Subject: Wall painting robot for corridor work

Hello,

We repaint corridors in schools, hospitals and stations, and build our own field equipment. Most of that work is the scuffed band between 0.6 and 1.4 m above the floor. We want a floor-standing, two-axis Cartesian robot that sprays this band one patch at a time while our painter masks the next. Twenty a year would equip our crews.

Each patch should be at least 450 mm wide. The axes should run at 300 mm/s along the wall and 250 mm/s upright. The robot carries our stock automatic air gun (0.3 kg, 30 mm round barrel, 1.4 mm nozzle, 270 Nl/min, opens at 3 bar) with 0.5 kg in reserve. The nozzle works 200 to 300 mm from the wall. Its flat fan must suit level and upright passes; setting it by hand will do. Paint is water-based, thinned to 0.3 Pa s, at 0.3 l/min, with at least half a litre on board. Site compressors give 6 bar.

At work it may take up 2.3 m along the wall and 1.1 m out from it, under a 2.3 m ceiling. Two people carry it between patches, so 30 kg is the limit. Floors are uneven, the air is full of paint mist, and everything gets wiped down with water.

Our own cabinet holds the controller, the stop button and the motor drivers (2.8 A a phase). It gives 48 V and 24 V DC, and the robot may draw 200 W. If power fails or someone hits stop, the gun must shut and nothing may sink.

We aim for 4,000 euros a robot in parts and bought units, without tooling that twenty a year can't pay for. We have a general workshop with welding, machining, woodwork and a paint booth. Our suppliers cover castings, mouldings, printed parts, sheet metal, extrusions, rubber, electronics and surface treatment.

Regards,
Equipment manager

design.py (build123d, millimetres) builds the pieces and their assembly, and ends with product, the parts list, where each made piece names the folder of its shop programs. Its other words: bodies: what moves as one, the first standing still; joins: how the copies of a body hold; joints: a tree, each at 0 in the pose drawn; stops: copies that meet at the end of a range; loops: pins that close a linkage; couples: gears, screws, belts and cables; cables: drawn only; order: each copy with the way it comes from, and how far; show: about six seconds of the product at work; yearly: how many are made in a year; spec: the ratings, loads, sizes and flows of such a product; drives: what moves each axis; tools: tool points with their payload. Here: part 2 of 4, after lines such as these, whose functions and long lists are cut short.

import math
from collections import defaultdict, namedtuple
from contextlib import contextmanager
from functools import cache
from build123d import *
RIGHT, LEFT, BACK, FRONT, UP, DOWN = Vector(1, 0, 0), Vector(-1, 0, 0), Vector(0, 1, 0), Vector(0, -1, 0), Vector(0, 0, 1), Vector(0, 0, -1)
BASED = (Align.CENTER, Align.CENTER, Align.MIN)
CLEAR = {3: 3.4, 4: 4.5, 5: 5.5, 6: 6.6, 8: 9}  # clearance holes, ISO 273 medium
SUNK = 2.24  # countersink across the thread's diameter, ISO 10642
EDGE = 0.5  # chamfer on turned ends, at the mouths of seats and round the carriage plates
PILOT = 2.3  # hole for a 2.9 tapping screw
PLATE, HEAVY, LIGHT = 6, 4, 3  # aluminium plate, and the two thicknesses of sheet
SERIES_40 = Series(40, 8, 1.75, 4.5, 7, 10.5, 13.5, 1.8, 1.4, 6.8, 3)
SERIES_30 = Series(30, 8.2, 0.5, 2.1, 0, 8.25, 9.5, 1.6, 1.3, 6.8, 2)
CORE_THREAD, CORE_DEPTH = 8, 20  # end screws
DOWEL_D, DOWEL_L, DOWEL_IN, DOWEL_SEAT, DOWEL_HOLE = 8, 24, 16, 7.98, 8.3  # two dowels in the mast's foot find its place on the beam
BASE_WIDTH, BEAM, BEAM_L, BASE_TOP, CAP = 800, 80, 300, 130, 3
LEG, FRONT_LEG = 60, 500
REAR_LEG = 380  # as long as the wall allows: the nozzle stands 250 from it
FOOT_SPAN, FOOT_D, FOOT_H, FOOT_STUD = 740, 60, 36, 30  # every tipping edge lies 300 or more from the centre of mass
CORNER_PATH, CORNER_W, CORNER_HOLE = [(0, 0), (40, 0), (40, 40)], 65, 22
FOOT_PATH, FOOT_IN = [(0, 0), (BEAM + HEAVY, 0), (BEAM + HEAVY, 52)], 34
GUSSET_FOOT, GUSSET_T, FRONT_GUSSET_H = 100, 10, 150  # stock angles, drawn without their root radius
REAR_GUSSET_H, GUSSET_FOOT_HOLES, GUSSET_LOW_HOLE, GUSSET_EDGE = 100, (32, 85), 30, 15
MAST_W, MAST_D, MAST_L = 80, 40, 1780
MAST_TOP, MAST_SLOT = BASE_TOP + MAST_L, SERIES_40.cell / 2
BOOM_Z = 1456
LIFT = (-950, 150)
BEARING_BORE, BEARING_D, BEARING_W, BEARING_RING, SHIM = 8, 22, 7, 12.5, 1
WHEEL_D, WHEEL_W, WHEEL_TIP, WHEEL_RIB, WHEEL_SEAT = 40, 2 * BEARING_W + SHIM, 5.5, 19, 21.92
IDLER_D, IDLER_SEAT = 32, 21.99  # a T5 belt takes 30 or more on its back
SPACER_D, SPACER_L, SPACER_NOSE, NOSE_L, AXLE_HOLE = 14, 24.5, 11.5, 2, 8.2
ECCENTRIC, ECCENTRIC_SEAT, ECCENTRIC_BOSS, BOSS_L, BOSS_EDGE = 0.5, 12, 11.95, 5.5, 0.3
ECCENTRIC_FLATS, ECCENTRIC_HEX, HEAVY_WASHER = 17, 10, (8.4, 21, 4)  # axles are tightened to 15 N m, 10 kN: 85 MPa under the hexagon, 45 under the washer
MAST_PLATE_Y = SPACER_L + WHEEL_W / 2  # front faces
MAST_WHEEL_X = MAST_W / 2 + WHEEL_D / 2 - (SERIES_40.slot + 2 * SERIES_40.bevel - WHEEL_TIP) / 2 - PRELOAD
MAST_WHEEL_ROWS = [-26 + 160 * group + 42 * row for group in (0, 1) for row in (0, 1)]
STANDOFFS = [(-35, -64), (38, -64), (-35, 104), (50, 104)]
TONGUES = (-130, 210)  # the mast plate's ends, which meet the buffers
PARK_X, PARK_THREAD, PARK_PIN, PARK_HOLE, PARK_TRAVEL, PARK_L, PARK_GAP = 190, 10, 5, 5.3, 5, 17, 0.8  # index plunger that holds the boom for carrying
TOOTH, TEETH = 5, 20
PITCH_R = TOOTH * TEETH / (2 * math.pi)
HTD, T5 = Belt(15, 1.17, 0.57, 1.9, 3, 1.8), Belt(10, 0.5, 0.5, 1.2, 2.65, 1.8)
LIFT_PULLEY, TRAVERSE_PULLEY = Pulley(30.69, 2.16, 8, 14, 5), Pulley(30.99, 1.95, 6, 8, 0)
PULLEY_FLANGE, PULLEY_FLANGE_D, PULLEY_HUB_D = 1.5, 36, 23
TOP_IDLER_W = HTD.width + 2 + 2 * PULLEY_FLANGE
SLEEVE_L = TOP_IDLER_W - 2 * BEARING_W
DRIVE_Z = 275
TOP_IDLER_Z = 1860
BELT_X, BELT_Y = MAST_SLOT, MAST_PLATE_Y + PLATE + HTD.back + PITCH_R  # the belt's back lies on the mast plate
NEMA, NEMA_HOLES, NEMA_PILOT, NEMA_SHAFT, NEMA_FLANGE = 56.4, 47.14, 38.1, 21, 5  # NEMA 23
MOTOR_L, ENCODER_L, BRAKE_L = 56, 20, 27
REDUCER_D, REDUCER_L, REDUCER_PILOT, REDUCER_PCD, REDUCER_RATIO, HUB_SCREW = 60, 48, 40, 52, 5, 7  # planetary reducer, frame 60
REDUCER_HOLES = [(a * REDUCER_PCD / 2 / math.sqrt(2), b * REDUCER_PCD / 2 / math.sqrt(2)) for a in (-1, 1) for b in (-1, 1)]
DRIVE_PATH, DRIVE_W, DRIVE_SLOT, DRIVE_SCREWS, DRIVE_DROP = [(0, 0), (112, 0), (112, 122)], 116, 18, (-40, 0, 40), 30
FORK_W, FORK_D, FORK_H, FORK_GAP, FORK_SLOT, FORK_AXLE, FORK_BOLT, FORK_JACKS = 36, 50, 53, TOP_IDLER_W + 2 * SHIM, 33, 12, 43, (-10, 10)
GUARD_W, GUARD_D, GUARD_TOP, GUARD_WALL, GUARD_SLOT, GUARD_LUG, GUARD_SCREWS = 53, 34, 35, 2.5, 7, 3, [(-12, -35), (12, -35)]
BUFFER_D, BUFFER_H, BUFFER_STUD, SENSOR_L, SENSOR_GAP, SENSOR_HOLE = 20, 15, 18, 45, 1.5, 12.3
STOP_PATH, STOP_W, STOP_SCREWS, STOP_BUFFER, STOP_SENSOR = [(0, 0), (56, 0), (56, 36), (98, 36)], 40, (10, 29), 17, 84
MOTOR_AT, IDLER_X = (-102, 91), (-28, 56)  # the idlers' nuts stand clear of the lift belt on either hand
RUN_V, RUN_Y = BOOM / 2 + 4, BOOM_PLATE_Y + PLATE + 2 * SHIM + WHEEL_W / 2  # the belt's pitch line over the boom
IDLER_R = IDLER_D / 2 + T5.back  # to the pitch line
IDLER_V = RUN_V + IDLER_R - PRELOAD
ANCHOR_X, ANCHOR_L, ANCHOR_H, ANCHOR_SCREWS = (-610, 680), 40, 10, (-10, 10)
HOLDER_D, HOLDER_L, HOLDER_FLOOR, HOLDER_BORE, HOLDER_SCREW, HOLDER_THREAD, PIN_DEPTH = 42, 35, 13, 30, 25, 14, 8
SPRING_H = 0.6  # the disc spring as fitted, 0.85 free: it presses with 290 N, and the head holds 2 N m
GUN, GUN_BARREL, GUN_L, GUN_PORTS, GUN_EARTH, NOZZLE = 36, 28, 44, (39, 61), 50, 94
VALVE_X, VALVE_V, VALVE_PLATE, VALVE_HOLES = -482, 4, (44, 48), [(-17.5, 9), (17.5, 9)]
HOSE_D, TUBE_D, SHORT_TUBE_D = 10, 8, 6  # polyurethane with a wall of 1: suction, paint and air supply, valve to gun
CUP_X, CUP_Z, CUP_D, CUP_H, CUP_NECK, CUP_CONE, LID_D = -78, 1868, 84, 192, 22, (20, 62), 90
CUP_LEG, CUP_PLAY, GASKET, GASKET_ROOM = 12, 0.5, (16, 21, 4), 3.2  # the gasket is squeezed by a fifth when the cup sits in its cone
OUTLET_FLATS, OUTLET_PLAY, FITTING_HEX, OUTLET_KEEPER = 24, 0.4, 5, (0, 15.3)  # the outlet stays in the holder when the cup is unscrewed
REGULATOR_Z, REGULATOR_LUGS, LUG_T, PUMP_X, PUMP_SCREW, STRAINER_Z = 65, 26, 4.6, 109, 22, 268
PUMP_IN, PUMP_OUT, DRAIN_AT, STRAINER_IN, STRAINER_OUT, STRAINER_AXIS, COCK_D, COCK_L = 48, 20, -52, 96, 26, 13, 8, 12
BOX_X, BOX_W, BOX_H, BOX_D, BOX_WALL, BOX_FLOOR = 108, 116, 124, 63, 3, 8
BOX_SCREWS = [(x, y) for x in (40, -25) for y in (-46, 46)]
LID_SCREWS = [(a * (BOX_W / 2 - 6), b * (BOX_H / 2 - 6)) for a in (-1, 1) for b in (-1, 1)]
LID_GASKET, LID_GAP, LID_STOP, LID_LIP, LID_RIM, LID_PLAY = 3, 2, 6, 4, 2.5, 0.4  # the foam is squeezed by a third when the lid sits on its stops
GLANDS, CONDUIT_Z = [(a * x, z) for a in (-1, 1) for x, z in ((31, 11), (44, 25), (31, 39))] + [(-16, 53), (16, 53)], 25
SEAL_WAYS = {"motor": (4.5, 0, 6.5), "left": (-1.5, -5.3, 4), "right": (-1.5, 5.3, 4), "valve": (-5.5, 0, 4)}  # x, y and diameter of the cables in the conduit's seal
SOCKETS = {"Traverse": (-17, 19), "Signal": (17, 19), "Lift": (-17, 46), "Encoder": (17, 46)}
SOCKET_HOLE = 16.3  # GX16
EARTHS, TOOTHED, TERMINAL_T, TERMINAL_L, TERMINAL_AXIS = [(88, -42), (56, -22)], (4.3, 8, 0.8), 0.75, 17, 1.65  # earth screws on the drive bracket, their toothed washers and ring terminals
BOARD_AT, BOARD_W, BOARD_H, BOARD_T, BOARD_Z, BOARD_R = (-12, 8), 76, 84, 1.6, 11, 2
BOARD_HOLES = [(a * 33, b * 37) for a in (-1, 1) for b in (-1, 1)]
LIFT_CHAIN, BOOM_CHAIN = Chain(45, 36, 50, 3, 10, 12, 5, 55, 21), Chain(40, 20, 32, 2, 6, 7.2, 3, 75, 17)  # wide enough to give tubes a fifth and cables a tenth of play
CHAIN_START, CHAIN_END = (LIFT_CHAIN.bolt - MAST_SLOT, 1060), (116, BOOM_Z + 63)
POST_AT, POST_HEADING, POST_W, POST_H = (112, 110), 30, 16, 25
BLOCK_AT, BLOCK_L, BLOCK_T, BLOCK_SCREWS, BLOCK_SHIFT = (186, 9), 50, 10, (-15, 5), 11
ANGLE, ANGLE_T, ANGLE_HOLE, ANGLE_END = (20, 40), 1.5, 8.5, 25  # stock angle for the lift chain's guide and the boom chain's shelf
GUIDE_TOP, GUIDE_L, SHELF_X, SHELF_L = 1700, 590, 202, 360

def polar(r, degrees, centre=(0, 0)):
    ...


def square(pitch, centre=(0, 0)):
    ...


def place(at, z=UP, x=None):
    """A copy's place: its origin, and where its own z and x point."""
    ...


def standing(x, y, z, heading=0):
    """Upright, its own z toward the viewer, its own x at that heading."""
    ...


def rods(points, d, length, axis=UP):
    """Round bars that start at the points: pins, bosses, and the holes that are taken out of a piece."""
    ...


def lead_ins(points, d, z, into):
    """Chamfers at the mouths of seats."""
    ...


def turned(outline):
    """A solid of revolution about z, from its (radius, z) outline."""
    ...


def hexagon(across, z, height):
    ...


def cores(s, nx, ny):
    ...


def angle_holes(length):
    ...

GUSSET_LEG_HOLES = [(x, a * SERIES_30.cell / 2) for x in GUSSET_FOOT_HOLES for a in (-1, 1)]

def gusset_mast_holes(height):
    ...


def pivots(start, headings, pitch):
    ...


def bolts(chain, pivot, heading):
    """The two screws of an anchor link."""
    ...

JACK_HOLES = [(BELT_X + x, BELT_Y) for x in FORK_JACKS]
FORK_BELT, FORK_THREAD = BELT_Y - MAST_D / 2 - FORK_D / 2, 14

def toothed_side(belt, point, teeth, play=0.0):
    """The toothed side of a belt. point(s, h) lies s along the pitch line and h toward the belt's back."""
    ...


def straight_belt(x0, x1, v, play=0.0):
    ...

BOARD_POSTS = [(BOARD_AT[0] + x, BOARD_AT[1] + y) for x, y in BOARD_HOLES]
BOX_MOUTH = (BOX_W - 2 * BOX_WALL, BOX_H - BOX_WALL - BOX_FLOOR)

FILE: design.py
def box_rim():
    """The section of the box's walls, with a column for a lid screw in each corner."""
    with BuildSketch() as mouth:
        with Locations((0, (BOX_FLOOR - BOX_WALL) / 2)):
            Rectangle(*BOX_MOUTH)
        with GridLocations(BOX_W, BOX_H, 2, 2):
            RectangleRounded(23, 23, 3, mode=Mode.SUBTRACT)
    with BuildSketch() as rim:
        RectangleRounded(BOX_W, BOX_H, 6)
        add(mouth.sketch, mode=Mode.SUBTRACT)
    return rim.sketch


def make_junction_box():
    with BuildPart() as box:
        with BuildSketch():
            RectangleRounded(BOX_W, BOX_H, 6)
        extrude(amount=BOX_WALL)
        extrude(box_rim(), amount=BOX_D, dir=UP)
        add(rods(BOARD_POSTS, 7, BOARD_Z))
        add(rods([(*p, BOARD_Z) for p in BOARD_POSTS], PILOT, 9, DOWN) + rods([(*p, BOX_D) for p in LID_SCREWS], PILOT, 12, DOWN), mode=Mode.SUBTRACT)
        add(rods(BOX_SCREWS, CLEAR[4], BOX_WALL), mode=Mode.SUBTRACT)
        add(rods([(x, -BOX_H / 2, z) for x, z in GLANDS], 10.5, BOX_FLOOR + 4, BACK), mode=Mode.SUBTRACT)  # core holes for M12 x 1.5
        add(rods([(0, -BOX_H / 2, CONDUIT_Z)], 23.5, BOX_FLOOR, BACK), mode=Mode.SUBTRACT)  # core hole for M25 x 1.5
        add(rods([(BOX_W / 2, y, z) for y, z in SOCKETS.values()], SOCKET_HOLE, BOX_WALL, LEFT), mode=Mode.SUBTRACT)  # GX16
    return box.part


def make_box_lid():
    """The gasket lies between an outer rim and an inner lip, which finds the box's mouth."""
    over = LID_PLAY + LID_RIM
    with BuildPart() as lid:
        with BuildSketch(Plane.XY.offset(-LID_LIP)):
            RectangleRounded(BOX_W + 2 * over, BOX_H + 2 * over, 6 + over)
        extrude(amount=LID_LIP + BOX_WALL)
        chamfer(lid.edges().group_by(Axis.Z)[-1], 1)
        with BuildSketch():
            RectangleRounded(BOX_W + 2 * LID_PLAY, BOX_H + 2 * LID_PLAY, 6 + LID_PLAY)
            with Locations((0, (BOX_FLOOR - BOX_WALL) / 2)):
                RectangleRounded(*[size - 2 * LID_PLAY for size in BOX_MOUTH], 26, mode=Mode.SUBTRACT)
                RectangleRounded(*[size - 2 * LID_PLAY - 4 for size in BOX_MOUTH], 24)
        extrude(amount=-LID_LIP, mode=Mode.SUBTRACT)
        add(rods(LID_SCREWS, LID_STOP, LID_GAP, DOWN))
        add(rods([(*p, -LID_GAP) for p in LID_SCREWS], CLEAR[3], LID_GAP + BOX_WALL), mode=Mode.SUBTRACT)
    return lid.part


def make_lid_gasket():
    with BuildPart() as gasket:
        with BuildSketch():
            add(box_rim())
            with Locations(*LID_SCREWS):
                Circle(LID_STOP / 2 + 0.2, mode=Mode.SUBTRACT)
        extrude(amount=LID_GASKET)
    return gasket.part


def make_junction_board():
    with BuildPart() as board:
        with BuildSketch():
            RectangleRounded(BOARD_W, BOARD_H, BOARD_R)
        extrude(amount=BOARD_T)
        add(rods(BOARD_HOLES, 3.2, BOARD_T), mode=Mode.SUBTRACT)
    return board.part


# ---------------------------------------------------------------- bought: fasteners and bearings

KEY = {3: 2.5, 4: 3, 5: 4, 6: 5, 8: 6}
WASHERS = {4: (4.3, 9, 0.8), 5: (5.3, 10, 1), 6: (6.4, 12, 1.6), 8: (8.4, 16, 1.6)}  # ISO 7089


def socketed(outline, key, floor):
    with BuildPart() as screw:
        add(turned(outline))
        add(hexagon(key, floor, 2 * key), mode=Mode.SUBTRACT)
    return screw.part


def make_cap_screw(d, length):
    head = {3: 5.5, 4: 7, 5: 8.5, 6: 10, 8: 13}[d] / 2
    return socketed([(0, -length), (d / 2, -length), (d / 2, 0), (head, 0), (head, 0.9 * d), (0.9 * head, d), (0, d)], KEY[d], 0.45 * d)


def make_button_screw(d, length):
    head = {4: 7.6, 5: 9.5, 6: 10.5, 8: 14}[d] / 2
    with BuildPart() as screw:
        with BuildSketch(Plane.XZ):
            with BuildLine():
                Polyline((0.42 * head, 0.55 * d), (0, 0.55 * d), (0, -length), (d / 2, -length), (d / 2, 0), (head, 0), (head, 0.08 * d))
                RadiusArc((0.42 * head, 0.55 * d), (head, 0.08 * d), 1.3 * head)
            make_face()
        revolve(axis=Axis.Z)
        add(hexagon(0.62 * d, 0.22 * d, d), mode=Mode.SUBTRACT)
    return screw.part


def make_countersunk_screw(d, length):
    return socketed([(0, -length), (d / 2, -length), (d / 2, (1 - SUNK) * d / 2), (SUNK * d / 2, 0), (0, 0)], 0.6 * d, -0.44 * d)


def make_hexagon_screw(d, length):
    with BuildPart() as screw:
        add(hexagon(1.6 * d, 0, 0.7 * d))
        add(rods([(0, 0)], d, length, DOWN))
    return screw.part


def make_set_screw(d, length):
    return socketed([(0, -length), (0.38 * d, -length), (d / 2, 0.12 * d - length), (d / 2, 0), (0, 0)], d / 2, -0.45 * d)


def make_tapping_screw(d, length):
    with BuildPart() as screw:
        add(turned([(0, -length), (0.3, -length), (d / 2, 2.3 - length), (d / 2, 0), (2.75, 0), (2.75, 1.4), (1.8, 2.4), (0, 2.4)]))
        with Locations((0, 0, 2.4)), PolarLocations(0, 2, angular_range=180):
            Box(3, 0.7, 2.4, mode=Mode.SUBTRACT)
    return screw.part


def make_nut(d, across, height, collar=0):
    with BuildPart() as nut:
        add(hexagon(across, 0, height))
        if collar:
            add(rods([(0, 0, height)], 0.9 * across, collar))
        Hole(d / 2)
    return nut.part


def make_washer(bore, outside, t):
    return turned([(bore / 2, 0), (outside / 2, 0), (outside / 2, t), (bore / 2, t)])


SlotNut = namedtuple("SlotNut", "across along t bevel neck neck_w")
SLOT_NUTS = {40: SlotNut(19, 7.8, 5, 2.5, 2.2, 7.8), 30: SlotNut(16, 7.8, 4.2, 1.8, 1.6, 7.8), 20: SlotNut(10, 10, 3.1, 1, 1.3, 5.8)}


def make_slot_nut(cell, d):
    length, width, t, bevel, neck, neck_w = SLOT_NUTS[cell]
    width = max(width, d + 4) if d == 8 else width
    with BuildPart() as nut:
        with BuildSketch(Plane.YZ):
            Polygon((-length / 2, 0), (-length / 2, bevel - t), (bevel - length / 2, -t), (length / 2 - bevel, -t), (length / 2, bevel - t), (length / 2, 0), align=None)
        extrude(amount=width / 2, both=True)
        if d < 8:
            Box(width, neck_w, neck, align=BASED)
        if cell == SERIES_40.cell:  # a spring leaf on the slot's floor keeps it where it is put
            root, floor = width / 2 - 0.6, SERIES_40.lip - SERIES_40.depth
            with BuildSketch(Plane.XZ):
                Polygon((root, -t), (root + 4, floor), (root + 6, floor), (root + 6, floor + 0.3), (root + 4.2, floor + 0.3), (root + 0.5, -t), align=None)
            extrude(amount=2, both=True)
        Hole(d / 2)
    return nut.part


def make_bearing_inner():
    return make_washer(BEARING_BORE, BEARING_RING, BEARING_W)


def make_bearing_outer():
    return make_washer(BEARING_RING + 0.04, BEARING_D, BEARING_W)


def make_dowel(d, length):
    return turned([(0, 0), (0.4 * d, 0), (d / 2, 0.1 * d), (d / 2, length - 0.1 * d), (0.4 * d, length), (0, length)])


def make_plunger_body():
    with BuildPart() as body:
        add(turned([(0, -PARK_L), (PARK_THREAD / 2 - 0.6, -PARK_L), (PARK_THREAD / 2, 0.6 - PARK_L), (PARK_THREAD / 2, 0), (0, 0)]))
        add(hexagon(13, 0, 6))
        Hole(PARK_PIN / 2 + 0.03)
    return body.part


def make_plunger_pin():
    knob = 6 + PARK_TRAVEL
    with BuildPart() as pin:
        add(turned([(0, -PARK_L), (PARK_PIN / 2 - 0.4, -PARK_L), (PARK_PIN / 2, 0.4 - PARK_L), (PARK_PIN / 2, knob), (6.5, knob), (6.5, knob + 8), (10.5, knob + 12), (10.5, knob + 20), (0, knob + 20)]))
        fillet(pin.edges().group_by(Axis.Z)[-1], 4)
    return pin.part


def make_disc_spring():
    """DIN 2093 B 12.5, as fitted."""
    return turned([(3.1, SPRING_H - 0.5), (6.25, 0), (6.25, 0.5), (3.1, SPRING_H)])


def make_insert():
    return turned([(2.5, -8), (3, -8), (3, 0), (2.5, 0)])


# ---------------------------------------------------------------- bought: frame fittings

def make_end_cap(s):
    with BuildPart() as cap:
        with BuildSketch():
            RectangleRounded(2 * s.cell, 2 * s.cell, s.corner)
        extrude(amount=CAP)
        chamfer(cap.edges().group_by(Axis.Z)[-1], 1)
        tight, *_, opposite = cores(s, 2, 2)
        add(rods([tight], s.core + 0.04, 8, DOWN))
        with BuildSketch():
            with Locations(opposite):
                Circle(s.core / 2 - 0.1)
                Rectangle(s.core / 3, s.core, rotation=45, mode=Mode.INTERSECT)
        extrude(amount=-8)
    return cap.part


def make_foot():
    with BuildPart() as foot:
        add(turned([(0, 0), (FOOT_D / 2, 0), (FOOT_D / 2, 22), (10, FOOT_H - 5), (0, FOOT_H - 5)]))
        fillet(foot.edges().filter_by(GeomType.CIRCLE).filter_by_position(Axis.Z, -1, 23), 7)
        add(hexagon(13, FOOT_H - 5, 5))
        add(rods([(0, 0, FOOT_H)], 8, FOOT_STUD))
    return foot.part


def make_buffer():
    with BuildPart() as buffer:
        Cylinder(BUFFER_D / 2, BUFFER_H, align=BASED)
        fillet(buffer.edges().group_by(Axis.Z)[-1], 1.5)
        add(rods([(0, 0)], 6, BUFFER_STUD, DOWN))
    return buffer.part


def make_cable_clip():
    with BuildPart() as clip:
        Box(20, 9, 7, align=BASED)
        add(rods([(-10, 0, 3.5)], 4.4, 20, RIGHT), mode=Mode.SUBTRACT)
    return clip.part


HOSE_OFF = (8.5, 8)  # the hose's place from its clip's foot


def make_hose_clip():
    with BuildPart() as clip:
        with BuildSketch(Plane.XZ):
            Rectangle(10, 1.5, align=(Align.CENTER, Align.MIN))
            Polygon((0, 1.5), (5, 1.5), (HOSE_OFF[0], HOSE_OFF[1] - 6), (HOSE_OFF[0] - 6, HOSE_OFF[1]), align=None)
            with Locations(HOSE_OFF):
                Circle(HOSE_D / 2 + 1.7)
                Circle(HOSE_D / 2 + 0.2, mode=Mode.SUBTRACT)
        extrude(amount=6, both=True)
    return clip.part


Tie = namedtuple("Tie", "bundle width t head eye eye_t")
TUBE_TIE, LOOP_TIE, CONDUIT_TIE = Tie(18.6, 3.6, 1.2, (6.4, 6.2, 4.6), 0, 0), Tie(18.6, 4.8, 1.3, (8, 8, 5.4), 4.5, 2), Tie(28.4, 7.6, 1.6, (11.8, 12.8, 7.6), 6.4, 2.2)


def eye_of(tie):
    """The middle of the screw eye's seat."""
    return Vector(-(tie.bundle + tie.t + tie.head[0]) / 2, 0, -tie.bundle / 2 - tie.head[2] - tie.eye)


def make_tie(tie):
    """Closed round a bundle that runs along y."""
    r = tie.bundle / 2
    with BuildPart() as strap:
        with Locations((-r - tie.t / 2, 0, -r - tie.head[2] / 2)):
            Box(*tie.head)
        with BuildSketch(Plane.XZ):
            Circle(r + tie.t)
            Rectangle(r + tie.t, r + tie.t, align=Align.MAX)
            Circle(r, mode=Mode.SUBTRACT)
            Rectangle(r, r, align=Align.MAX, mode=Mode.SUBTRACT)
        extrude(amount=tie.width / 2, both=True)
        if tie.eye:
            with BuildSketch(Plane(eye_of(tie), x_dir=BACK, z_dir=RIGHT)):
                Circle(tie.eye)
                Rectangle(1.4 * tie.eye, tie.eye + 1, align=(Align.CENTER, Align.MIN))
                Circle(tie.eye / 2, mode=Mode.SUBTRACT)
            extrude(amount=tie.eye_t)
    return strap.part


# ---------------------------------------------------------------- bought: drives

def motor_block(top, length, channels=True):
    with BuildPart() as block:
        with Locations((0, 0, top - length)):
            Box(NEMA, NEMA, length, align=BASED)
        chamfer(block.edges().filter_by(Axis.Z), 3)
        if channels:  # room for the screws' heads
            with BuildSketch(Plane.XY.offset(top - length)):
                with PolarLocations(NEMA_HOLES / math.sqrt(2) + 5, 4, start_angle=45):
                    SlotCenterToCenter(10, 9.6)
            extrude(amount=length, mode=Mode.SUBTRACT)
    return block.part


def make_motor_flange():
    with BuildPart() as flange:
        add(motor_block(0, NEMA_FLANGE, channels=False))
        Cylinder(NEMA_PILOT / 2, 1.6, align=BASED)
        Hole(4.05)
        add(rods(square(NEMA_HOLES), 5.1, NEMA_FLANGE, DOWN), mode=Mode.SUBTRACT)
    return flange.part


def make_motor_stator():
    return motor_block(-NEMA_FLANGE, MOTOR_L - NEMA_FLANGE)


def make_encoder():
    with BuildPart() as encoder:
        add(motor_block(-MOTOR_L, ENCODER_L))
        chamfer(encoder.faces().sort_by(Axis.Z)[-1].edges(), EDGE)
    return encoder.part


def make_motor_shaft():
    with BuildPart() as shaft:
        add(rods([(0, 0, 0.2 - NEMA_FLANGE)], 8, NEMA_SHAFT + NEMA_FLANGE - 0.2))
        with Locations((4.5, 0, 2)):
            Box(2, 8, NEMA_SHAFT, align=BASED, mode=Mode.SUBTRACT)
    return shaft.part


def make_brake():
    top = -MOTOR_L - ENCODER_L
    with BuildPart() as brake:
        add(turned([(0, top), (28, top), (28, top - 5), (26.5, top - 5), (26.5, top - 8), (28, top - 8), (28, top - BRAKE_L + 1), (27, top - BRAKE_L), (17, top - BRAKE_L), (17, top - BRAKE_L + 1), (0, top - BRAKE_L + 1)]))
        add(rods([(*polar(23, a), top - BRAKE_L) for a in (90, 210, 330)], 5.5, 2, DOWN))
    return brake.part


def make_reducer_case():
    with BuildPart() as case:
        add(turned([(0, 3), (REDUCER_PILOT / 2, 3), (REDUCER_PILOT / 2, 0), (REDUCER_D / 2, 0), (REDUCER_D / 2, -12), (REDUCER_D / 2 - 1, -13), (REDUCER_D / 2 - 1, -33), (REDUCER_D / 2, -34), (REDUCER_D / 2, -36), (0, -36)]))
        add(motor_block(-36, REDUCER_L - 36, channels=False))
        Hole(10.1)
        add(rods([(0, 0, -REDUCER_L)], NEMA_PILOT + 0.05, 2), mode=Mode.SUBTRACT)
        add(rods(REDUCER_HOLES, 5, 10, DOWN) + rods([(*p, -REDUCER_L) for p in square(NEMA_HOLES)], 5, 10), mode=Mode.SUBTRACT)
        add(rods([(0, 0, HUB_SCREW - REDUCER_L)], 5, REDUCER_D, RIGHT), mode=Mode.SUBTRACT)  # way for the key
    return case.part


def make_reducer_input():
    with BuildPart() as hub:
        add(rods([(0, 0, 2.5 - REDUCER_L)], 20, 20))
        add(make_motor_shaft().moved(Location((0, 0, -REDUCER_L))), mode=Mode.SUBTRACT)
        add(rods([(0, 0, HUB_SCREW - REDUCER_L)], 4, 10, RIGHT), mode=Mode.SUBTRACT)  # M4 for the set screw
    return hub.part


def make_reducer_output():
    with BuildPart() as shaft:
        add(turned([(0, 23 - REDUCER_L), (10, 23 - REDUCER_L), (10, 6), (7, 6), (7, 32.5), (6.5, 33), (0, 33)]))
        with Locations((6.5, 0, 8)):  # parallel key 5 x 5
            Box(5, 5, 22, align=BASED)
    return shaft.part


def toothed_rim(p, belt, z):
    """Twenty teeth between two flanges, from z up."""
    face = belt.width + 2
    with BuildPart() as rim:
        with BuildSketch(Plane.XY.offset(z + PULLEY_FLANGE)):
            Circle(p.over / 2)
            with PolarLocations(p.over / 2, TEETH):
                Polygon((0.3, 1.7), (-p.groove, 1.05), (-p.groove, -1.05), (0.3, -1.7), align=None, mode=Mode.SUBTRACT)
        extrude(amount=face)
        add(rods([(0, 0, z), (0, 0, z + PULLEY_FLANGE + face)], PULLEY_FLANGE_D, PULLEY_FLANGE))
    return rim.part


def make_top_idler():
    with BuildPart() as idler:
        add(toothed_rim(LIFT_PULLEY, HTD, -TOP_IDLER_W / 2))
        Hole(WHEEL_RIB / 2)
        for way in (UP, DOWN):
            add(rods([way * SLEEVE_L / 2], IDLER_SEAT, BEARING_W, way) + lead_ins([(0, 0)], IDLER_SEAT, way.Z * TOP_IDLER_W / 2, -way), mode=Mode.SUBTRACT)
    return idler.part


def make_pulley(p, belt):
    with BuildPart() as pulley:
        Cylinder(PULLEY_HUB_D / 2, p.hub, align=BASED)
        add(toothed_rim(p, belt, p.hub))
        Hole(p.bore / 2)
        if p.key:
            with Locations((p.bore / 2, 0, 0)):
                Box(4.4, p.key, 100, mode=Mode.SUBTRACT)
        for way in (LEFT if p.key else RIGHT, BACK):  # M4 for the set screws
            add(rods([(0, 0, p.hub / 2)], 4, PULLEY_HUB_D, way), mode=Mode.SUBTRACT)
    return pulley.part


def belt_way(wheels, first, last):
    """A belt's way round wheels (x, y, pitch radius; negative where its back lies on the wheel), between two headings: point(s, h), and the lengths of its arcs and straights in turn."""
    spans, heading = [], math.radians(first)
    for (x, y, r), after in zip(wheels, [*wheels[1:], None]):
        apart = after and math.dist((x, y), after[:2])
        leaves = math.atan2(after[1] - y, after[0] - x) + math.asin((after[2] - r) / apart) if after else math.radians(last)
        spans.append((x, y, r, heading, abs(r) * (math.copysign(1, r) * (heading - leaves) % math.tau), math.sqrt(apart ** 2 - (after[2] - r) ** 2) if after else 0))
        heading = leaves

    def point(s, h):
        for x, y, r, begins, wrap, free in spans:
            if s <= wrap + free + 1e-6:
                a, on = begins - min(s, wrap) / r, max(s - wrap, 0)
                return x - (r + h) * math.sin(a) + on * math.cos(a), y + (r + h) * math.cos(a) + on * math.sin(a)
            s -= wrap + free
    return point, [length for span in spans for length in span[4:]]


def make_lift_belt():
    apart = TOP_IDLER_Z - DRIVE_Z
    point, lengths = belt_way([(0, 0, PITCH_R), (apart, 0, PITCH_R), (0, 0, PITCH_R)], 0, 0)
    with BuildPart() as belt:
        with BuildSketch(Plane.XY.offset(-HTD.width / 2)):
            with Locations((apart / 2, 0)):
                SlotCenterToCenter(apart, 2 * (PITCH_R + HTD.back))
            count = round(sum(lengths) / TOOTH)
            Polygon(*toothed_side(HTD, lambda s, h: point(s % (count * TOOTH), h), range(count))[::-1], align=None, mode=Mode.SUBTRACT)
        extrude(amount=HTD.width)
    return belt.part


LOOP_POINT, LOOP_SPANS = belt_way([(IDLER_X[0], IDLER_V, -IDLER_R), (*MOTOR_AT, PITCH_R), (IDLER_X[1], IDLER_V, -IDLER_R)], 30, -28.5)


def make_traverse_belt():
    with BuildPart() as belt:
        extrude(Plane.XY.offset(-T5.width / 2) * straight_belt(ANCHOR_X[0] - ANCHOR_L / 2, ANCHOR_X[1] + ANCHOR_L / 2, RUN_V), amount=T5.width, dir=UP)
    return belt.part


def make_traverse_belt_loop():
    length, s = sum(LOOP_SPANS), 0
    with BuildPart() as belt:
        with BuildSketch(Plane.XY.offset(-T5.width / 2)):
            with BuildLine():
                for k, span in enumerate(LOOP_SPANS[:-1]):
                    ends = [LOOP_POINT(s + f * span, T5.back) for f in (0, 0.5, 1)]
                    Line(ends[0], ends[2]) if k % 2 else ThreePointArc(*ends)
                    s += span
                Polyline(LOOP_POINT(0, T5.back), LOOP_POINT(0, -T5.land), *toothed_side(T5, LOOP_POINT, range(1, int((length - 2) / TOOTH) + 1)), LOOP_POINT(length, -T5.land), LOOP_POINT(length, T5.back))
            make_face()
        extrude(amount=T5.width, dir=UP)
    return belt.part


# ---------------------------------------------------------------- bought: drag chains

def make_link(c, anchor=False, pinned=False):
    """Outer cheeks round the first pivot, inner cheeks round the second, two bars across; an anchor link has two screw holes through its bars."""
    r, w, cut = c.height / 2, c.width / 2, 0.36 * c.height
    with BuildSketch() as middle:
        with Locations((c.pitch / 2, 0)):
            Rectangle(c.pitch - 2 * cut, c.height)
        with Locations((0, 0), (c.pitch, 0)):
            Circle(r + 0.4, mode=Mode.SUBTRACT)
    with BuildPart() as link:
        for pivot, other, z, t in ((0, c.pitch, w - c.cheek, c.cheek), (c.pitch, 0, w - 2 * c.cheek, c.cheek - 0.15)):
            with BuildSketch(Plane.XY.offset(z)):
                with Locations((pivot, 0)):
                    Circle(r)
                    Rectangle(c.pitch - cut, c.height, align=(Align.MAX if pivot else Align.MIN, Align.CENTER))
                    if pivot or not pinned:
                        Circle(c.pin / 2 + (0.1 if pivot else 0), mode=Mode.SUBTRACT)
                with Locations((other, 0)):
                    Circle(r + 0.4, mode=Mode.SUBTRACT)
            extrude(amount=t)
        extrude(middle.sketch, amount=w, dir=UP)
        Box(3 * c.pitch, 2 * c.bolt - 1.3 * CLEAR[c.screw] - 1 if anchor else 0.8 * c.height, 2 * (w - 2 * c.cheek), mode=Mode.SUBTRACT)
        if pinned:
            add(rods([(0, 0, w - 2 * c.cheek)], c.pin, c.cheek))
        mirror(about=Plane.XY)
        if anchor:
            add(rods([(*p, -w) for p in bolts(c, (0, 0), 0)], CLEAR[c.screw], c.width), mode=Mode.SUBTRACT)
            if not pinned:
                add(rods([(*p, w) for p in bolts(c, (0, 0), 0)], 9, 5, DOWN), mode=Mode.SUBTRACT)
    return link.part


def make_chain_pins():
    c = LIFT_CHAIN
    with BuildPart() as pins:
        add(rods([(0, 0, c.width / 2 - 2 * c.cheek), (0, 0, -c.width / 2)], c.pin, 2 * c.cheek))
    return pins.part


def rolled(c, start, end, last, parallel=False):
    """The headings of a chain's links: straight from start, clockwise round a bend, then straight at the heading last to end.
    Between parallel runs the bend takes the room that it has; otherwise it has the chain's least radius, and the first run slants."""
    def lay(free, straight):
        first, radius = (last + 180, free) if parallel else (free, c.radius)
        return [max(last, first - math.degrees(max(0, (k + 0.5) * c.pitch - straight) / radius)) for k in range(c.links)]

    def miss(free, straight):
        return Vector(pivots(start, lay(free, straight), c.pitch)[-1]) - Vector(end)
    free = c.radius if parallel else last + 185
    straight = (c.links * c.pitch - math.pi * c.radius - (Vector(end) - Vector(start)).dot(Vector(polar(1, last)))) / 2
    for _ in range(30):
        m = miss(free, straight)
        a, b = (miss(free + 0.01, straight) - m) / 0.01, (miss(free, straight + 0.01) - m) / 0.01
        free, straight = free - m.cross(b).Z / a.cross(b).Z, straight - a.cross(m).Z / a.cross(b).Z
    return lay(free, straight)


BOOM_CHAIN_START = polar(BOOM_CHAIN.pitch / 2, POST_HEADING, (POST_AT[0], BOOM_Z + POST_AT[1]))
BOOM_CHAIN_END = (BLOCK_AT[0] + BOOM_CHAIN.pitch / 2, BOOM_Z + BLOCK_AT[1])


def lift_chain(lift):
    return [90, *rolled(LIFT_CHAIN, CHAIN_START, (CHAIN_END[0], CHAIN_END[1] + lift), -90, parallel=True), -90]


def boom_chain(traverse):
    return [POST_HEADING, *rolled(BOOM_CHAIN, BOOM_CHAIN_START, (BOOM_CHAIN_END[0] + traverse, BOOM_CHAIN_END[1]), -180), -180]


# ---------------------------------------------------------------- bought: paint, air and electrics

G18, G18_PITCH, G14, G14_PITCH = 9.73, 0.907, 13.16, 1.337  # pipe threads G1/8 and G1/4


def make_cup():
    r, n = CUP_D / 2, CUP_NECK / 2
    return turned([(8, GASKET_ROOM), (n, GASKET_ROOM), (n, CUP_CONE[0]), (r, CUP_CONE[1]), (r, CUP_H), (r - 1.2, CUP_H), (r - 1.2, CUP_CONE[1] + 0.4), (8, CUP_CONE[0] - 2)])


def make_cup_lid():
    with BuildPart() as lid:
        add(turned([(CUP_D / 2, CUP_H - 8), (LID_D / 2 - 1, CUP_H - 8), (LID_D / 2 - 1, CUP_H + 2), (CUP_D / 2 - 2, CUP_H + 4), (5, CUP_H + 8), (4, CUP_H + 12), (0.75, CUP_H + 12), (0.75, CUP_H + 6), (CUP_D / 2 - 3, CUP_H + 2), (CUP_D / 2 - 3, CUP_H), (CUP_D / 2, CUP_H)]))
        with Locations((0, 0, CUP_H - 8)), PolarLocations(LID_D / 2 - 1, 16):
            Box(2, 3, 9, align=BASED)
    return lid.part


def make_fitting(thread, thread_l, across, tube, length):
    """A straight push-in fitting."""
    with BuildPart() as fitting:
        add(hexagon(across, 0, FITTING_HEX))
        add(turned([(0, -thread_l), (thread / 2, -thread_l), (thread / 2, 5), (tube / 2 + 3, 5), (tube / 2 + 3, length - 2.5), (tube / 2 + 1, length - 2.5), (tube / 2 + 1, length - 1.4), (tube / 2 + 2.5, length - 1.4), (tube / 2 + 2.5, length), (0, length)]))
        Hole(tube / 2 - 1)
        add(rods([(0, 0, 2)], tube + 0.2, length), mode=Mode.SUBTRACT)
    return fitting.part


ELBOW_AXIS, ELBOW_REACH = 15, 23.5


def make_elbow():
    with BuildPart() as elbow:
        add(hexagon(14, 0, FITTING_HEX) + rods([(0, 0, -6)], G18, 6 + ELBOW_AXIS))
        add(rods([(-7.5, 0, ELBOW_AXIS)], 15, ELBOW_REACH + 5, RIGHT) + rods([(ELBOW_REACH - 2.5, 0, ELBOW_AXIS)], 12, 2.5, RIGHT))
        add(rods([(0, 0, -6)], TUBE_D - 2, 7 + ELBOW_AXIS), mode=Mode.SUBTRACT)
        add(rods([(-3.5, 0, ELBOW_AXIS)], TUBE_D + 0.2, ELBOW_REACH + 3.5, RIGHT), mode=Mode.SUBTRACT)
    return elbow.part


def make_silencer():
    with BuildPart() as silencer:
        add(turned([(0, -6), (G18 / 2, -6), (G18 / 2, 4), (4.5, 4), (3.5, 20), (0, 20)]))
        add(hexagon(12, 0, 4))
    return silencer.part


def make_spray_gun():
    front = GUN_BARREL + GUN_L
    with BuildPart() as gun:
        with Locations((0, 0, GUN_BARREL)):
            Box(GUN, GUN, GUN_L, align=BASED)
        chamfer(gun.edges().filter_by(Axis.Z), 4)
        Cylinder(HOLDER_BORE / 2 - 0.03, GUN_BARREL, align=BASED)  # the piston's cylinder
        add(turned([(0, front), (14, front), (14, front + 3), (17, front + 3), (17, front + 15), (12, front + 16), (12, NOZZLE - 2), (2, NOZZLE - 2), (1.2, NOZZLE), (0.7, NOZZLE), (0.7, front + 8), (0, front + 8)]))  # retaining ring, air cap, nozzle 1.4
        with Locations((8.5, 0, NOZZLE - 2), (-8.5, 0, NOZZLE - 2)):  # horns, which flatten the fan
            Cone(3, 2, 9, align=BASED)
        add(rods([(GUN / 2, 0, GUN_PORTS[1])], 5, 4, RIGHT) + rods([(GUN / 2 + 4, 0, GUN_PORTS[1])], 12, 6, RIGHT))  # fan adjuster
        add(rods([(0, GUN / 2, GUN_EARTH)], 4, 7, FRONT), mode=Mode.SUBTRACT)  # M4 for the earth screw
        add(rods([(-GUN / 2, 0, z) for z in GUN_PORTS], G18, 8, RIGHT), mode=Mode.SUBTRACT)
    return gun.part


def make_valve_body():
    with BuildPart() as body:
        Box(44, 27, 18, align=BASED)
        fillet(body.edges().filter_by(Axis.X), 1)
        add(rods(VALVE_HOLES, 3.3, 18), mode=Mode.SUBTRACT)
        add(rods([(0, 13.5, 9)], G18, 8, FRONT) + rods([(-8, -13.5, 9), (8, -13.5, 9)], G18, 8, BACK), mode=Mode.SUBTRACT)
    return body.part


def make_valve_coil():
    with BuildPart() as coil:
        with Locations((28, 0, 0.3)):
            Box(12, 18, 17.4, align=BASED)
        with Locations((50, -3, 0.3)):
            Box(32, 28, 17.4, align=BASED)
        with Locations((50, -28, 1)):  # plug, form C
            Box(26, 22, 16, align=BASED)
        chamfer(coil.edges().filter_by(Axis.Z).group_by(Axis.X)[-1], 1.5)
        add(rods([(63, -30, 9)], 12, 7, RIGHT))
        add(rods([(63, -30, 9)], 4.4, 7, RIGHT), mode=Mode.SUBTRACT)
    return coil.part


def make_regulator():
    """Its own z points away from the mast."""
    with BuildPart() as body:
        Box(40, 44, 46, align=BASED)
        chamfer(body.edges().filter_by(Axis.Y), 3)
        with BuildSketch():
            SlotCenterToCenter(2 * REGULATOR_LUGS, 12)
        extrude(amount=LUG_T)
        add(rods([(0, 22, 25)], 36, 40, BACK) + rods([(0, 62, 25)], 30, 6, BACK) + rods([(0, 68, 25)], 36, 32, BACK))  # bonnet and knob
        add(rods([(a * REGULATOR_LUGS, 0) for a in (-1, 1)], CLEAR[4], LUG_T), mode=Mode.SUBTRACT)
        add(rods([(-20, 0, 25), (12, 0, 25)], G18, 8, RIGHT) + rods([(0, 0, 46)], G14, 14, DOWN), mode=Mode.SUBTRACT)
    return body.part


def make_gauge():
    with BuildPart() as gauge:
        add(turned([(0, -13), (2.5, -13), (2.5, -11), (G14 / 2, -11), (G14 / 2, 0), (7, 0), (7, 8), (31, 8), (31, 35.5), (29, 35.5), (29, 33.5), (0, 33.5)]))
        add(hexagon(14, 0, 8))
        with Locations(Location((0, 0, 33.5), (0, 0, 100))):
            Box(26, 1.5, 1, align=(Align.MIN, Align.CENTER, Align.MIN))
            Cylinder(3, 1.5, align=BASED)
    return gauge.part


def make_pump():
    with BuildPart() as pump:
        with Locations((0, 0, 36)):
            Box(26, 60, 64)
        fillet(pump.edges().filter_by(Axis.X).group_by(Axis.Z)[-1], 14)
        with Locations((9, 0, 0)):
            Box(44, 60, 4, align=BASED)
        add(rods([(-13, 0, 38)], 56, 50, LEFT) + rods([(13, 0, 52)], 20, 16, RIGHT))  # motor, pressure switch
        for z, d in ((PUMP_IN, HOSE_D), (PUMP_OUT, TUBE_D)):
            add(rods([(0, 30, z)], d + 7, 14, BACK))
            add(rods([(0, 30, z)], d + 0.2, 14, BACK), mode=Mode.SUBTRACT)
        add(rods([(0, -30, PUMP_IN)], 16, 6, FRONT) + rods([(0, -36, PUMP_IN)], 10, 4, FRONT))  # the bypass valve's adjuster
        add(rods([(0, -30, PUMP_OUT)], 14, -30 - DRAIN_AT, FRONT) + rods([(0, DRAIN_AT, PUMP_OUT + 8)], 15, 16, DOWN) + rods([(0, DRAIN_AT, PUMP_OUT)], 8, 18, DOWN))  # the drain cock's housing and spout
        add(rods([(0, DRAIN_AT, PUMP_OUT + 8)], COCK_D + 0.06, COCK_L, DOWN) + rods([(0, DRAIN_AT, PUMP_OUT)], 5, 18, DOWN), mode=Mode.SUBTRACT)
        add(rods([(PUMP_SCREW, a * MAST_SLOT) for a in (-1, 1)], CLEAR[6], 4), mode=Mode.SUBTRACT)
    return pump.part


def make_strainer():
    """Hangs from its lug, its own x down and z away from the mast."""
    with BuildPart() as strainer:
        with Locations((8, 0, 0)):
            Box(36, 20, 4, align=BASED)
        add(rods([(12, 0, STRAINER_AXIS)], 25, 30, RIGHT) + rods([(42, 0, STRAINER_AXIS)], 22, 44, RIGHT) + rods([(86, 0, STRAINER_AXIS)], 25, 22, RIGHT))
        inlet, outlet = Vector(STRAINER_IN, 0, STRAINER_AXIS), Vector(STRAINER_OUT, 0, STRAINER_AXIS)
        add(rods([inlet], HOSE_D + 6, 21) + rods([outlet], HOSE_D + 6, 21, FRONT) + rods([inlet], 15, 28, BACK))
        add(rods([inlet + UP * 7], HOSE_D + 0.2, 14) + rods([outlet + FRONT * 7], HOSE_D + 0.2, 14, FRONT) + rods([(0, 0)], CLEAR[6], 4), mode=Mode.SUBTRACT)
        add(rods([inlet + BACK * 28], COCK_D + 0.06, COCK_L, FRONT), mode=Mode.SUBTRACT)  # seat of the inlet's cock
    return strainer.part


def make_cock():
    """A plug with its wing handle; z = 0 is the mouth of its seat."""
    with BuildPart() as cock:
        add(rods([(0, 0, 0.1 - COCK_L)], COCK_D, COCK_L))
        add(rods([(0, 0, 0.1)], 12, 4))
        with BuildSketch(Plane.XY.offset(4.1)):
            SlotOverall(22, 5)
        extrude(amount=8)
        fillet(cock.edges().group_by(Axis.Z)[-1], 1)
    return cock.part


def make_proximity_switch():
    """Senses at z = 0."""
    return turned([(0, 0), (5.3, 0), (5.3, 1), (6, 1), (6, SENSOR_L - 4), (5, SENSOR_L - 4), (3, SENSOR_L), (0, SENSOR_L)])


def make_gland(thread, across, length, bore):
    with BuildPart() as gland:
        add(hexagon(across, 0, 3.5))
        add(turned([(0, -8), (thread / 2, -8), (thread / 2, 5.5), (across / 2, 5.5), (across / 2, length - 5), (thread / 2, length), (0, length)]))
        Hole(bore / 2)
    return gland.part


def make_conduit_gland():
    with BuildPart() as gland:
        add(make_gland(25, 35, 30, 19))
        add(turned([(0, 6), (14.2, 6), (14.2, 26), (17.5, 26), (17.5, 30), (0, 30)]), mode=Mode.SUBTRACT)
    return gland.part


def make_conduit_seal():
    with BuildPart() as seal:
        add(rods([(0, 0, -6)], 20.4, 10))  # squeezed into a bore of 19
        for x, y, d in SEAL_WAYS.values():
            add(rods([(x, y, -6)], d, 10), mode=Mode.SUBTRACT)
    return seal.part

def make_socket(pins):
    with BuildPart() as socket:
        add(turned([(0, -7.5), (8, -7.5), (8, -2.5), (9.5, -2.5), (9.5, 0), (8, 0), (8, 11.5), (6.6, 11.5), (6.6, 1), (0, 1)]))
        add(rods([(*polar(3.8, 360 * k / pins), -12) for k in range(pins)], 1.5 if pins < 6 else 1, 21.5))
        with Locations((0, 6.6, 1)):  # slot for the plug's key
            Box(2.2, 1.2, 11, align=BASED, mode=Mode.SUBTRACT)
    return socket.part


def make_ring_terminal():
    with BuildPart() as terminal:
        with BuildSketch():
            Circle(4)
            Rectangle(8, 2.8, align=(Align.MIN, Align.CENTER))
            Circle(4.3 / 2, mode=Mode.SUBTRACT)
        extrude(amount=TERMINAL_T)
        add(rods([(TERMINAL_L, 0, TERMINAL_AXIS)], 4.3, 10, LEFT))
        add(rods([(TERMINAL_L, 0, TERMINAL_AXIS)], 2.4, 6, LEFT), mode=Mode.SUBTRACT)
    return terminal.part


def make_motor_plug():
    return turned([(0, -36), (5, -36), (7, -31), (8, -31), (8, -14), (9.2, -14), (9.2, -4), (8, -4), (8, -2.5), (9.5, -2.5), (9.5, 0), (8, 0), (8, 9), (6, 9), (4, 18), (0, 18)])


# ---------------------------------------------------------------- places, bodies and order of assembly

places, bodies, joins, joints, loops, couples, stops, cables = defaultdict(list), defaultdict(list, frame=[]), [], [], [], [], [], []
order = []
benches = [order]


def copy(piece, where, body):
    """Notes a copy of a piece, and gives its name."""
    places[piece].append(where)
    bodies[body].append(f"{piece}-{len(places[piece])}")
    return bodies[body][-1]


def step(names, way=None, travel=30, **more):
    benches[-1].append({"put": names, **({"from": list(way), "travel": travel} if way and benches[-1] else {}), **more})
    return names


def put(piece, wheres, body, way=None, travel=30):
    names = step([copy(piece, w, body) for w in (wheres if isinstance(wheres, list) else [wheres])], way, travel)
    return names if isinstance(wheres, list) else names[0]


@contextmanager
def aside(name, way, travel):
    """What is put inside this block is built on the bench, and goes in as one."""
    benches.append([])
    yield
    steps = benches.pop()
    benches[-1].append({"group": name, "steps": steps})
    step(["@" + name], way, travel)


def at(where, *p):
    return (where * Location(Vector(*p))).position


def screws(kind, d, length, points, out, body, washers=False, locked=False):
    """Screws that bear at the points, with their heads toward out. Thread lock goes on those that turn, clamp a belt, or have too short a grip to keep their preload."""
    if washers:
        put(f"Washer M{d}", [place(p, out) for p in points], body, out, 10)
        points = [Vector(p) + out * WASHERS[d][2] for p in points]
    lock = "with thread lock " if locked or kind == "Set" or (kind, d, length) == ("Button", 5, 8) else ""
    name = f"{kind} screw {lock}{'' if kind == 'Tapping' else 'M'}{d}x{length}"
    return put(name, [place(p, out) for p in points], body, out, length + 3)


def slot_screws(kind, d, length, points, out, grip, slot, body, washers=False):
    """Screws through grip into slot nuts; points lie on the profile's face. slot: its series, its direction, and the step in which its nuts slide in."""
    series, along, loaded = slot
    loaded += [copy(f"Slot nut {series.cell} M{d}", place(Vector(p) - out * series.lip, out, along), body) for p in points]
    return screws(kind, d, length, [Vector(p) + out * grip for p in points], out, body, washers)


def hinge(name, on, point, axis, **more):
    joints.append({"name": name, "type": "hinge", "on": on, "moves": name, "at": list(point), "axis": list(axis), **more})


def rolling(name, piece, centre, out, body, travel=45, between=("Shim", SHIM)):
    """A wheel or idler with its two bearings, and the shim or sleeve between their inner rings."""
    spacer, t = between
    with aside(name, out if travel > 0 else DOWN, abs(travel)):
        wheel = put(piece, place(centre, out), name)
        for way in (out, -out):
            seat = place(centre + way * t / 2, way)
            _, outer = step([copy("Bearing inner ring", seat, body), copy("Bearing outer ring", seat, name)], way, 10)
            joins.append([outer, wheel, "press"])
            if way is out:
                put(spacer, place(centre - out * t / 2, out), body, -out, 11 + t)
    hinge(name, body, centre, out)
    return wheel


def axle(head, out, length, grip, body, heavy=False):
    washer, t = ("Eccentric washer", HEAVY_WASHER[2]) if heavy else ("Washer M8", WASHERS[8][2])
    screws("Cap", 8, length, [head], out, body)
    put(washer, place(head - out * grip, -out), body, -out, 15)
    put("Lock nut M8", place(head - out * (grip + t), -out), body, -out, 15)


def guide_wheel(name, foot, out, throw):
    """On a plain spacer, or on an eccentric whose bore lies toward throw; a heavy washer spans the eccentric's seat."""
    put("Eccentric", place(foot - throw * ECCENTRIC, out, throw), "carriage", out) if throw else put("Wheel spacer", place(foot, out), "carriage", out)
    wheel = rolling(name, "Wheel", foot + out * (SPACER_L + WHEEL_W / 2), out, "carriage")
    axle(foot + out * (SPACER_L + WHEEL_W), out, 60, WHEEL_W + SPACER_L + PLATE, "carriage", heavy=bool(throw))
    return wheel


def with_cock(unit, where, cock, seat, way, travel):
    """A bought unit with its plug cock, which its own seal keeps open or shut."""
    housing, plug = step([copy(unit, where, "frame"), copy(cock, seat, cock.lower())], way, travel)
    hinge(cock.lower(), "frame", seat.position, at(seat, 0, 0, 1) - seat.position, holds_by=[plug, housing])


def limit_switch(face, tail, wall, t, body):
    """A proximity switch that looks against tail, between two nuts on a wall that begins so far behind its face."""
    with aside(f"switch {len(places['Limit switch']) + 1}", tail, 50):
        put("Limit switch", place(face, tail), body)
        put("Switch nut", place(face + tail * (wall + t), tail), body, tail, 40)
    put("Switch nut", place(face + tail * wall, -tail), body, -tail, wall + 1)


def earth(where, body):
    """A ring terminal on a toothed washer, which bites through the coat. Gives the place and the way of its wire."""
    out = at(where, 0, 0, 1) - where.position
    put("Toothed washer", where, body, out, 10)
    put("Ring terminal", where * Location((0, 0, TOOTHED[2])), body, out, 10)
    screws("Button", 4, 6, [at(where, 0, 0, TOOTHED[2] + TERMINAL_T)], out, body)
    return at(where, TERMINAL_L - 6, 0, TOOTHED[2] + TERMINAL_AXIS), at(where, 1, 0, 0) - where.position


def on_plate(point, y):
    return Vector(point[0], y, BOOM_Z + point[1])


# Base
BEAM_Z, LEG_Z = BASE_TOP - BEAM / 2, BASE_TOP - LEG / 2
beam = put("Cross beam", place((CAP - BEAM_L / 2, 0, BEAM_Z), RIGHT), "frame")
beam_slot = (SERIES_40, RIGHT, step([], RIGHT, BEAM_L))
for way in (LEFT, RIGHT):
    joins.append([put("Beam cap", place(way * (BEAM_L / 2 - CAP) + UP * BEAM_Z, way), "frame", way), beam, "press"])
leg_slots = {}
for piece, way, length in (("Front leg", FRONT, FRONT_LEG), ("Rear leg", BACK, REAR_LEG)):
    put(piece, place(way * BEAM / 2 + UP * LEG_Z, way), "frame", way)
    leg_slots[way.Y] = (SERIES_30, way, step([], way, length))
    for side in (LEFT, RIGHT):
        put("Corner bracket", place(side * (LEG / 2 + CORNER_PATH[1][0]) + way * BEAM / 2 + UP * (BASE_TOP - 5 - CORNER_W / 2), way, -side), "frame", way + side)
        slot_screws("Button", 6, 12, [side * (LEG / 2 + CORNER_HOLE) + way * BEAM / 2 + UP * (BEAM_Z + a * SERIES_40.cell / 2) for a in (-1, 1)], way, HEAVY, beam_slot, "frame")
        slot_screws("Button", 6, 12, [side * LEG / 2 + way * (BEAM / 2 + CORNER_HOLE) + UP * (LEG_Z + a * SERIES_30.cell / 2) for a in (-1, 1)], side, HEAVY, leg_slots[way.Y], "frame")
    end = place(way * (BEAM / 2 + length + HEAVY) + UP * BASE_TOP, -way, DOWN)
    put("Crossbar", end, "frame", way, 70)
    screws("Button", CORE_THREAD, 20, [at(end, *p) for p in square(SERIES_30.cell, (LEG / 2, 0))], way, "frame")
    for side in (LEFT, RIGHT):
        under = at(end, FOOT_PATH[1][0], 0, FOOT_IN) + side * FOOT_SPAN / 2
        with aside(f"{piece} {'left' if side.X < 0 else 'right'} foot", DOWN, 30):
            put("Foot", place((under.X, under.Y, 0)), "frame")
            put("Nut M8", place(under, DOWN), "frame", UP)

# Mast
with aside("mast", UP, 30):
    mast = put("Mast", place((0, 0, BASE_TOP)), "frame")
    joins += [[dowel, mast, "press"] for dowel in put("Mast dowel", [place((*p, BASE_TOP + DOWEL_IN), DOWN) for p in cores(SERIES_40, 2, 1)], "frame", DOWN, DOWEL_IN + 3)]
mast_slot = (SERIES_40, UP, step([], UP, MAST_L))
for piece, way, height in (("Front gusset", FRONT, FRONT_GUSSET_H), ("Rear gusset", BACK, REAR_GUSSET_H)):
    gusset = place(way * MAST_D / 2 + UP * BASE_TOP, UP, way)
    put(piece, gusset, "frame", way + UP)
    slot_screws("Button", 6, 20, [at(gusset, *p) for p in GUSSET_LEG_HOLES], UP, GUSSET_T, leg_slots[way.Y], "frame", washers=True)
    slot_screws("Button", 6, 20, [at(gusset, *p) for p in gusset_mast_holes(height)], way, GUSSET_T, mast_slot, "frame")
GUIDE = place((-MAST_SLOT - ANGLE_HOLE, -MAST_D / 2, GUIDE_TOP), DOWN, RIGHT)
put("Chain guide", GUIDE, "frame", FRONT)
slot_screws("Button", 5, 12, [at(GUIDE, *p) for p in angle_holes(GUIDE_L)], FRONT, ANGLE_T, mast_slot, "frame")
CORNER_Y, MAST_CLIPS = 6 - MAST_D / 2, range(1760, 400, -335)
for way in (LEFT, RIGHT):
    joins += [[clip, mast, "glue"] for clip in put("Cable clip", [place(way * MAST_W / 2 + Vector(0, CORNER_Y, z), way) for z in MAST_CLIPS], "frame", way)]
HOSE_CLIPS = [place((HOSE_OFF[0] - MAST_W / 2, -MAST_D / 2, z), FRONT, LEFT) for z in MAST_CLIPS[2:4]]
joins += [[clip, mast, "glue"] for clip in put("Hose clip", HOSE_CLIPS, "frame", FRONT)]

# Lift drive
DRIVE = place((MAST_W / 2, -DRIVE_SLOT, DRIVE_Z - DRIVE_DROP), RIGHT, BACK)
REDUCER = place((MAST_W / 2 + HEAVY, BELT_Y, DRIVE_Z), LEFT, BACK)
LIFT_MOTOR = REDUCER * Location((0, 0, -REDUCER_L))
with aside("lift drive", RIGHT, 80):
    put("Drive bracket", DRIVE, "frame")
    FRAME_EARTH, GUN_BOND = [earth(DRIVE * Location((*p, HEAVY), (0, 0, turn)), "frame") for p, turn in zip(EARTHS, (-90, 180))]
    with aside("geared motor", RIGHT, 50):
        _, sun, output = step([copy("Reducer case", REDUCER, "frame"), copy("Reducer input", REDUCER, "lift rotor"), copy("Reducer output", REDUCER, "lift pulley")])
        lift_flange, *_, lift_shaft = step([*[copy(piece, LIFT_MOTOR, "frame") for piece in ("Lift motor flange", "Lift motor stator", "Lift encoder", "Lift brake")], copy("Lift motor shaft", LIFT_MOTOR, "lift rotor")], RIGHT)
        screws("Cap", 5, 12, [at(LIFT_MOTOR, *p, -NEMA_FLANGE) for p in square(NEMA_HOLES)], RIGHT, "frame")
        put("Set screw with thread lock M4x6", place(at(LIFT_MOTOR, 3.5 + 6, 0, HUB_SCREW), BACK), "lift rotor", BACK)
    screws("Cap", 5, 12, [at(REDUCER, *p, HEAVY) for p in REDUCER_HOLES], LEFT, "frame")
    hub = place((BELT_X + HTD.width / 2 + 1 + PULLEY_FLANGE + LIFT_PULLEY.hub, BELT_Y, DRIVE_Z), LEFT, BACK)
    lift_pulley = put("Lift pulley", hub, "lift pulley", LEFT, 40)
    for out in (FRONT, DOWN):
        screws("Set", 4, 4, [at(hub, 0, 0, LIFT_PULLEY.hub / 2) + out * (LIFT_PULLEY.bore / 2 + 4)], out, "lift pulley")
slot_screws("Button", 6, 12, [at(DRIVE, DRIVE_SLOT, y) for y in DRIVE_SCREWS], RIGHT, HEAVY, mast_slot, "frame")


def lift_stop(name, face, way, slot):
    """Buffer and switch at one end of the lift; way points to the carriage."""
    where = place((-MAST_SLOT, MAST_D / 2, face - way.Z * (BUFFER_H + STOP_PATH[1][0])), BACK, way)
    with aside(name, BACK, 80):
        put("Stop bracket", where, "frame")
        buffer = put("Buffer", place(at(where, STOP_PATH[1][0], 0, STOP_BUFFER), way), "frame", way, BUFFER_STUD + 3)
        put("Lock nut M6", place(at(where, STOP_PATH[1][0] - HEAVY, 0, STOP_BUFFER), -way), "frame", -way, BUFFER_STUD)
        sensing = MAST_PLATE_Y + PLATE + SENSOR_GAP - MAST_D / 2
        limit_switch(at(where, STOP_SENSOR, 0, sensing), BACK, STOP_PATH[2][1] - sensing, HEAVY, "frame")
    slot_screws("Button", 6, 12, [at(where, x, 0) for x in STOP_SCREWS], BACK, HEAVY, slot, "frame")
    return buffer, at(where, STOP_SENSOR, 0, sensing + SENSOR_L)


lower_buffer, LOWER_SWITCH = lift_stop("lower stop", BOOM_Z + TONGUES[0] + LIFT[0], UP, mast_slot)

# Junction box, pump, strainer and regulator
BOX = place((BOX_X, DRIVE_PATH[1][0] - DRIVE_SLOT, DRIVE_Z - DRIVE_DROP), BACK, LEFT)
with aside("junction box", BACK, 40):
    put("Junction box", BOX, "frame")
    put("Cable gland", [place(at(BOX, x, -BOX_H / 2, z), DOWN) for x, z in GLANDS], "frame", DOWN)
    mouth = at(BOX, 0, -BOX_H / 2, CONDUIT_Z)
    step([copy("Conduit gland", place(mouth, DOWN), "frame"), copy("Conduit seal", place(mouth, DOWN, LEFT), "frame")], DOWN)
    for use, p in SOCKETS.items():
        put(f"{use} socket", place(at(BOX, BOX_W / 2 - BOX_WALL, *p), LEFT), "frame")
        benches[-1][-1]["path"] = [list(RIGHT * 15), list(BACK * BOX_D)]
        put("Socket nut", place(at(BOX, BOX_W / 2, *p), LEFT), "frame", LEFT, 15)
screws("Button", 4, 8, [at(BOX, *p, BOX_WALL) for p in BOX_SCREWS], BACK, "frame", washers=True)
put("Junction board", BOX * Location((*BOARD_AT, BOARD_Z)), "frame", BACK, 60)
screws("Tapping", 2.9, 9.5, [at(BOX, *p, BOARD_Z + BOARD_T) for p in BOARD_POSTS], BACK, "frame")
put("Lid gasket", BOX * Location((0, 0, BOX_D)), "frame", BACK)
put("Box lid", BOX * Location((0, 0, BOX_D + LID_GAP)), "frame", BACK)
screws("Tapping", 2.9, 13, [at(BOX, *p, BOX_D + LID_GAP + BOX_WALL) for p in LID_SCREWS], BACK, "frame")
PUMP = place((PUMP_X, 0, BASE_TOP))
with_cock("Paint pump", PUMP, "Drain cock", PUMP * Location((0, DRAIN_AT, PUMP_OUT + 8)), RIGHT, 120)
slot_screws("Button", 6, 16, [at(PUMP, PUMP_SCREW, a * MAST_SLOT) for a in (-1, 1)], UP, 4, beam_slot, "frame", washers=True)
STRAINER = place((-MAST_W / 2, 0, STRAINER_Z), LEFT, DOWN)
with_cock("Strainer", STRAINER, "Strainer cock", place(at(STRAINER, STRAINER_IN, 28, STRAINER_AXIS), FRONT), LEFT, 30)
slot_screws("Button", 6, 16, [STRAINER.position], LEFT, 4, mast_slot, "frame", washers=True)
REGULATOR = standing(0, -MAST_D / 2 - GUSSET_T, BASE_TOP + REGULATOR_Z)
put("Air regulator", REGULATOR, "frame", FRONT, 60)
screws("Button", 4, 12, [at(REGULATOR, a * REGULATOR_LUGS, 0, LUG_T) for a in (-1, 1)], FRONT, "frame")
put("Gauge", REGULATOR * Location((0, 0, 46)), "frame", FRONT)
for way in (LEFT, RIGHT):  # the compressor's hose plugs in on the right
    put("Supply fitting", place(at(REGULATOR, way.X * 20, 0, 25), way), "frame", way, 8)

# Carriage on the mast
with aside("mast carriage", UP, MAST_TOP - BOOM_Z - TONGUES[0] + 10):
    mast_plate = put("Mast plate", standing(0, MAST_PLATE_Y + PLATE, BOOM_Z), "carriage")
    put("Standoff", [place(on_plate(p, MAST_PLATE_Y + PLATE), BACK) for p in STANDOFFS], "carriage", BACK)
    screws("Button", 6, 16, [on_plate(p, MAST_PLATE_Y) for p in STANDOFFS], FRONT, "carriage")
    for k, (a, v) in enumerate((a, v) for a in (-1, 1) for v in MAST_WHEEL_ROWS):
        wheel = guide_wheel(f"mast wheel {k + 1}", on_plate((a * MAST_WHEEL_X, v), MAST_PLATE_Y), FRONT, UP if a > 0 else None)
        couples.append({"follows": f"mast wheel {k + 1}", "drive": "lift", "between": [wheel, mast], "friction": True})

# Top of the mast
top_slot = (SERIES_40, UP, step([], UP, 120))
upper_buffer, UPPER_SWITCH = lift_stop("upper stop", BOOM_Z + TONGUES[1] + LIFT[1], DOWN, top_slot)
FORK = place((BELT_X, MAST_D / 2 + FORK_D / 2, TOP_IDLER_Z - FORK_AXLE))
with aside("top idler", BACK, 60):
    put("Idler fork", FORK, "frame")
    top_idler = rolling("lift idler", "Top idler", at(FORK, 0, FORK_BELT, FORK_AXLE), RIGHT, "frame", -40, ("Idler sleeve", SLEEVE_L))
    put("Shim", [place(at(FORK, way.X * TOP_IDLER_W / 2, FORK_BELT, FORK_AXLE), way) for way in (LEFT, RIGHT)], "frame", DOWN)
    axle(at(FORK, FORK_W / 2, FORK_BELT, FORK_AXLE), RIGHT, 50, FORK_W, "frame")
slot_screws("Cap", 6, 60, [at(FORK, 0, -FORK_D / 2, FORK_BOLT)], BACK, FORK_D, top_slot, "frame")
put("Mast cap", place((0, 0, MAST_TOP)), "frame", UP)
screws("Button", CORE_THREAD, 20, [(*p, MAST_TOP + PLATE) for p in cores(SERIES_40, 2, 1)], UP, "frame")
put("Nut M5", [place((*p, MAST_TOP), DOWN) for p in JACK_HOLES], "frame", BACK)  # locks the jack screws
screws("Button", 5, 25, [(*p, MAST_TOP + PLATE) for p in JACK_HOLES], UP, "frame")
lift_belt, = step([copy("Lift belt", place((BELT_X, BELT_Y, DRIVE_Z), RIGHT, UP), "frame")], in_place="wound")
GUARD = place((MAST_W / 2, BELT_Y, DRIVE_Z), LEFT, FRONT)
put("Pulley guard", GUARD, "frame", LEFT, 40)
screws("Button", 4, 8, [at(GUARD, *p, GUARD_LUG) for p in GUARD_SCREWS], LEFT, "frame", washers=True)
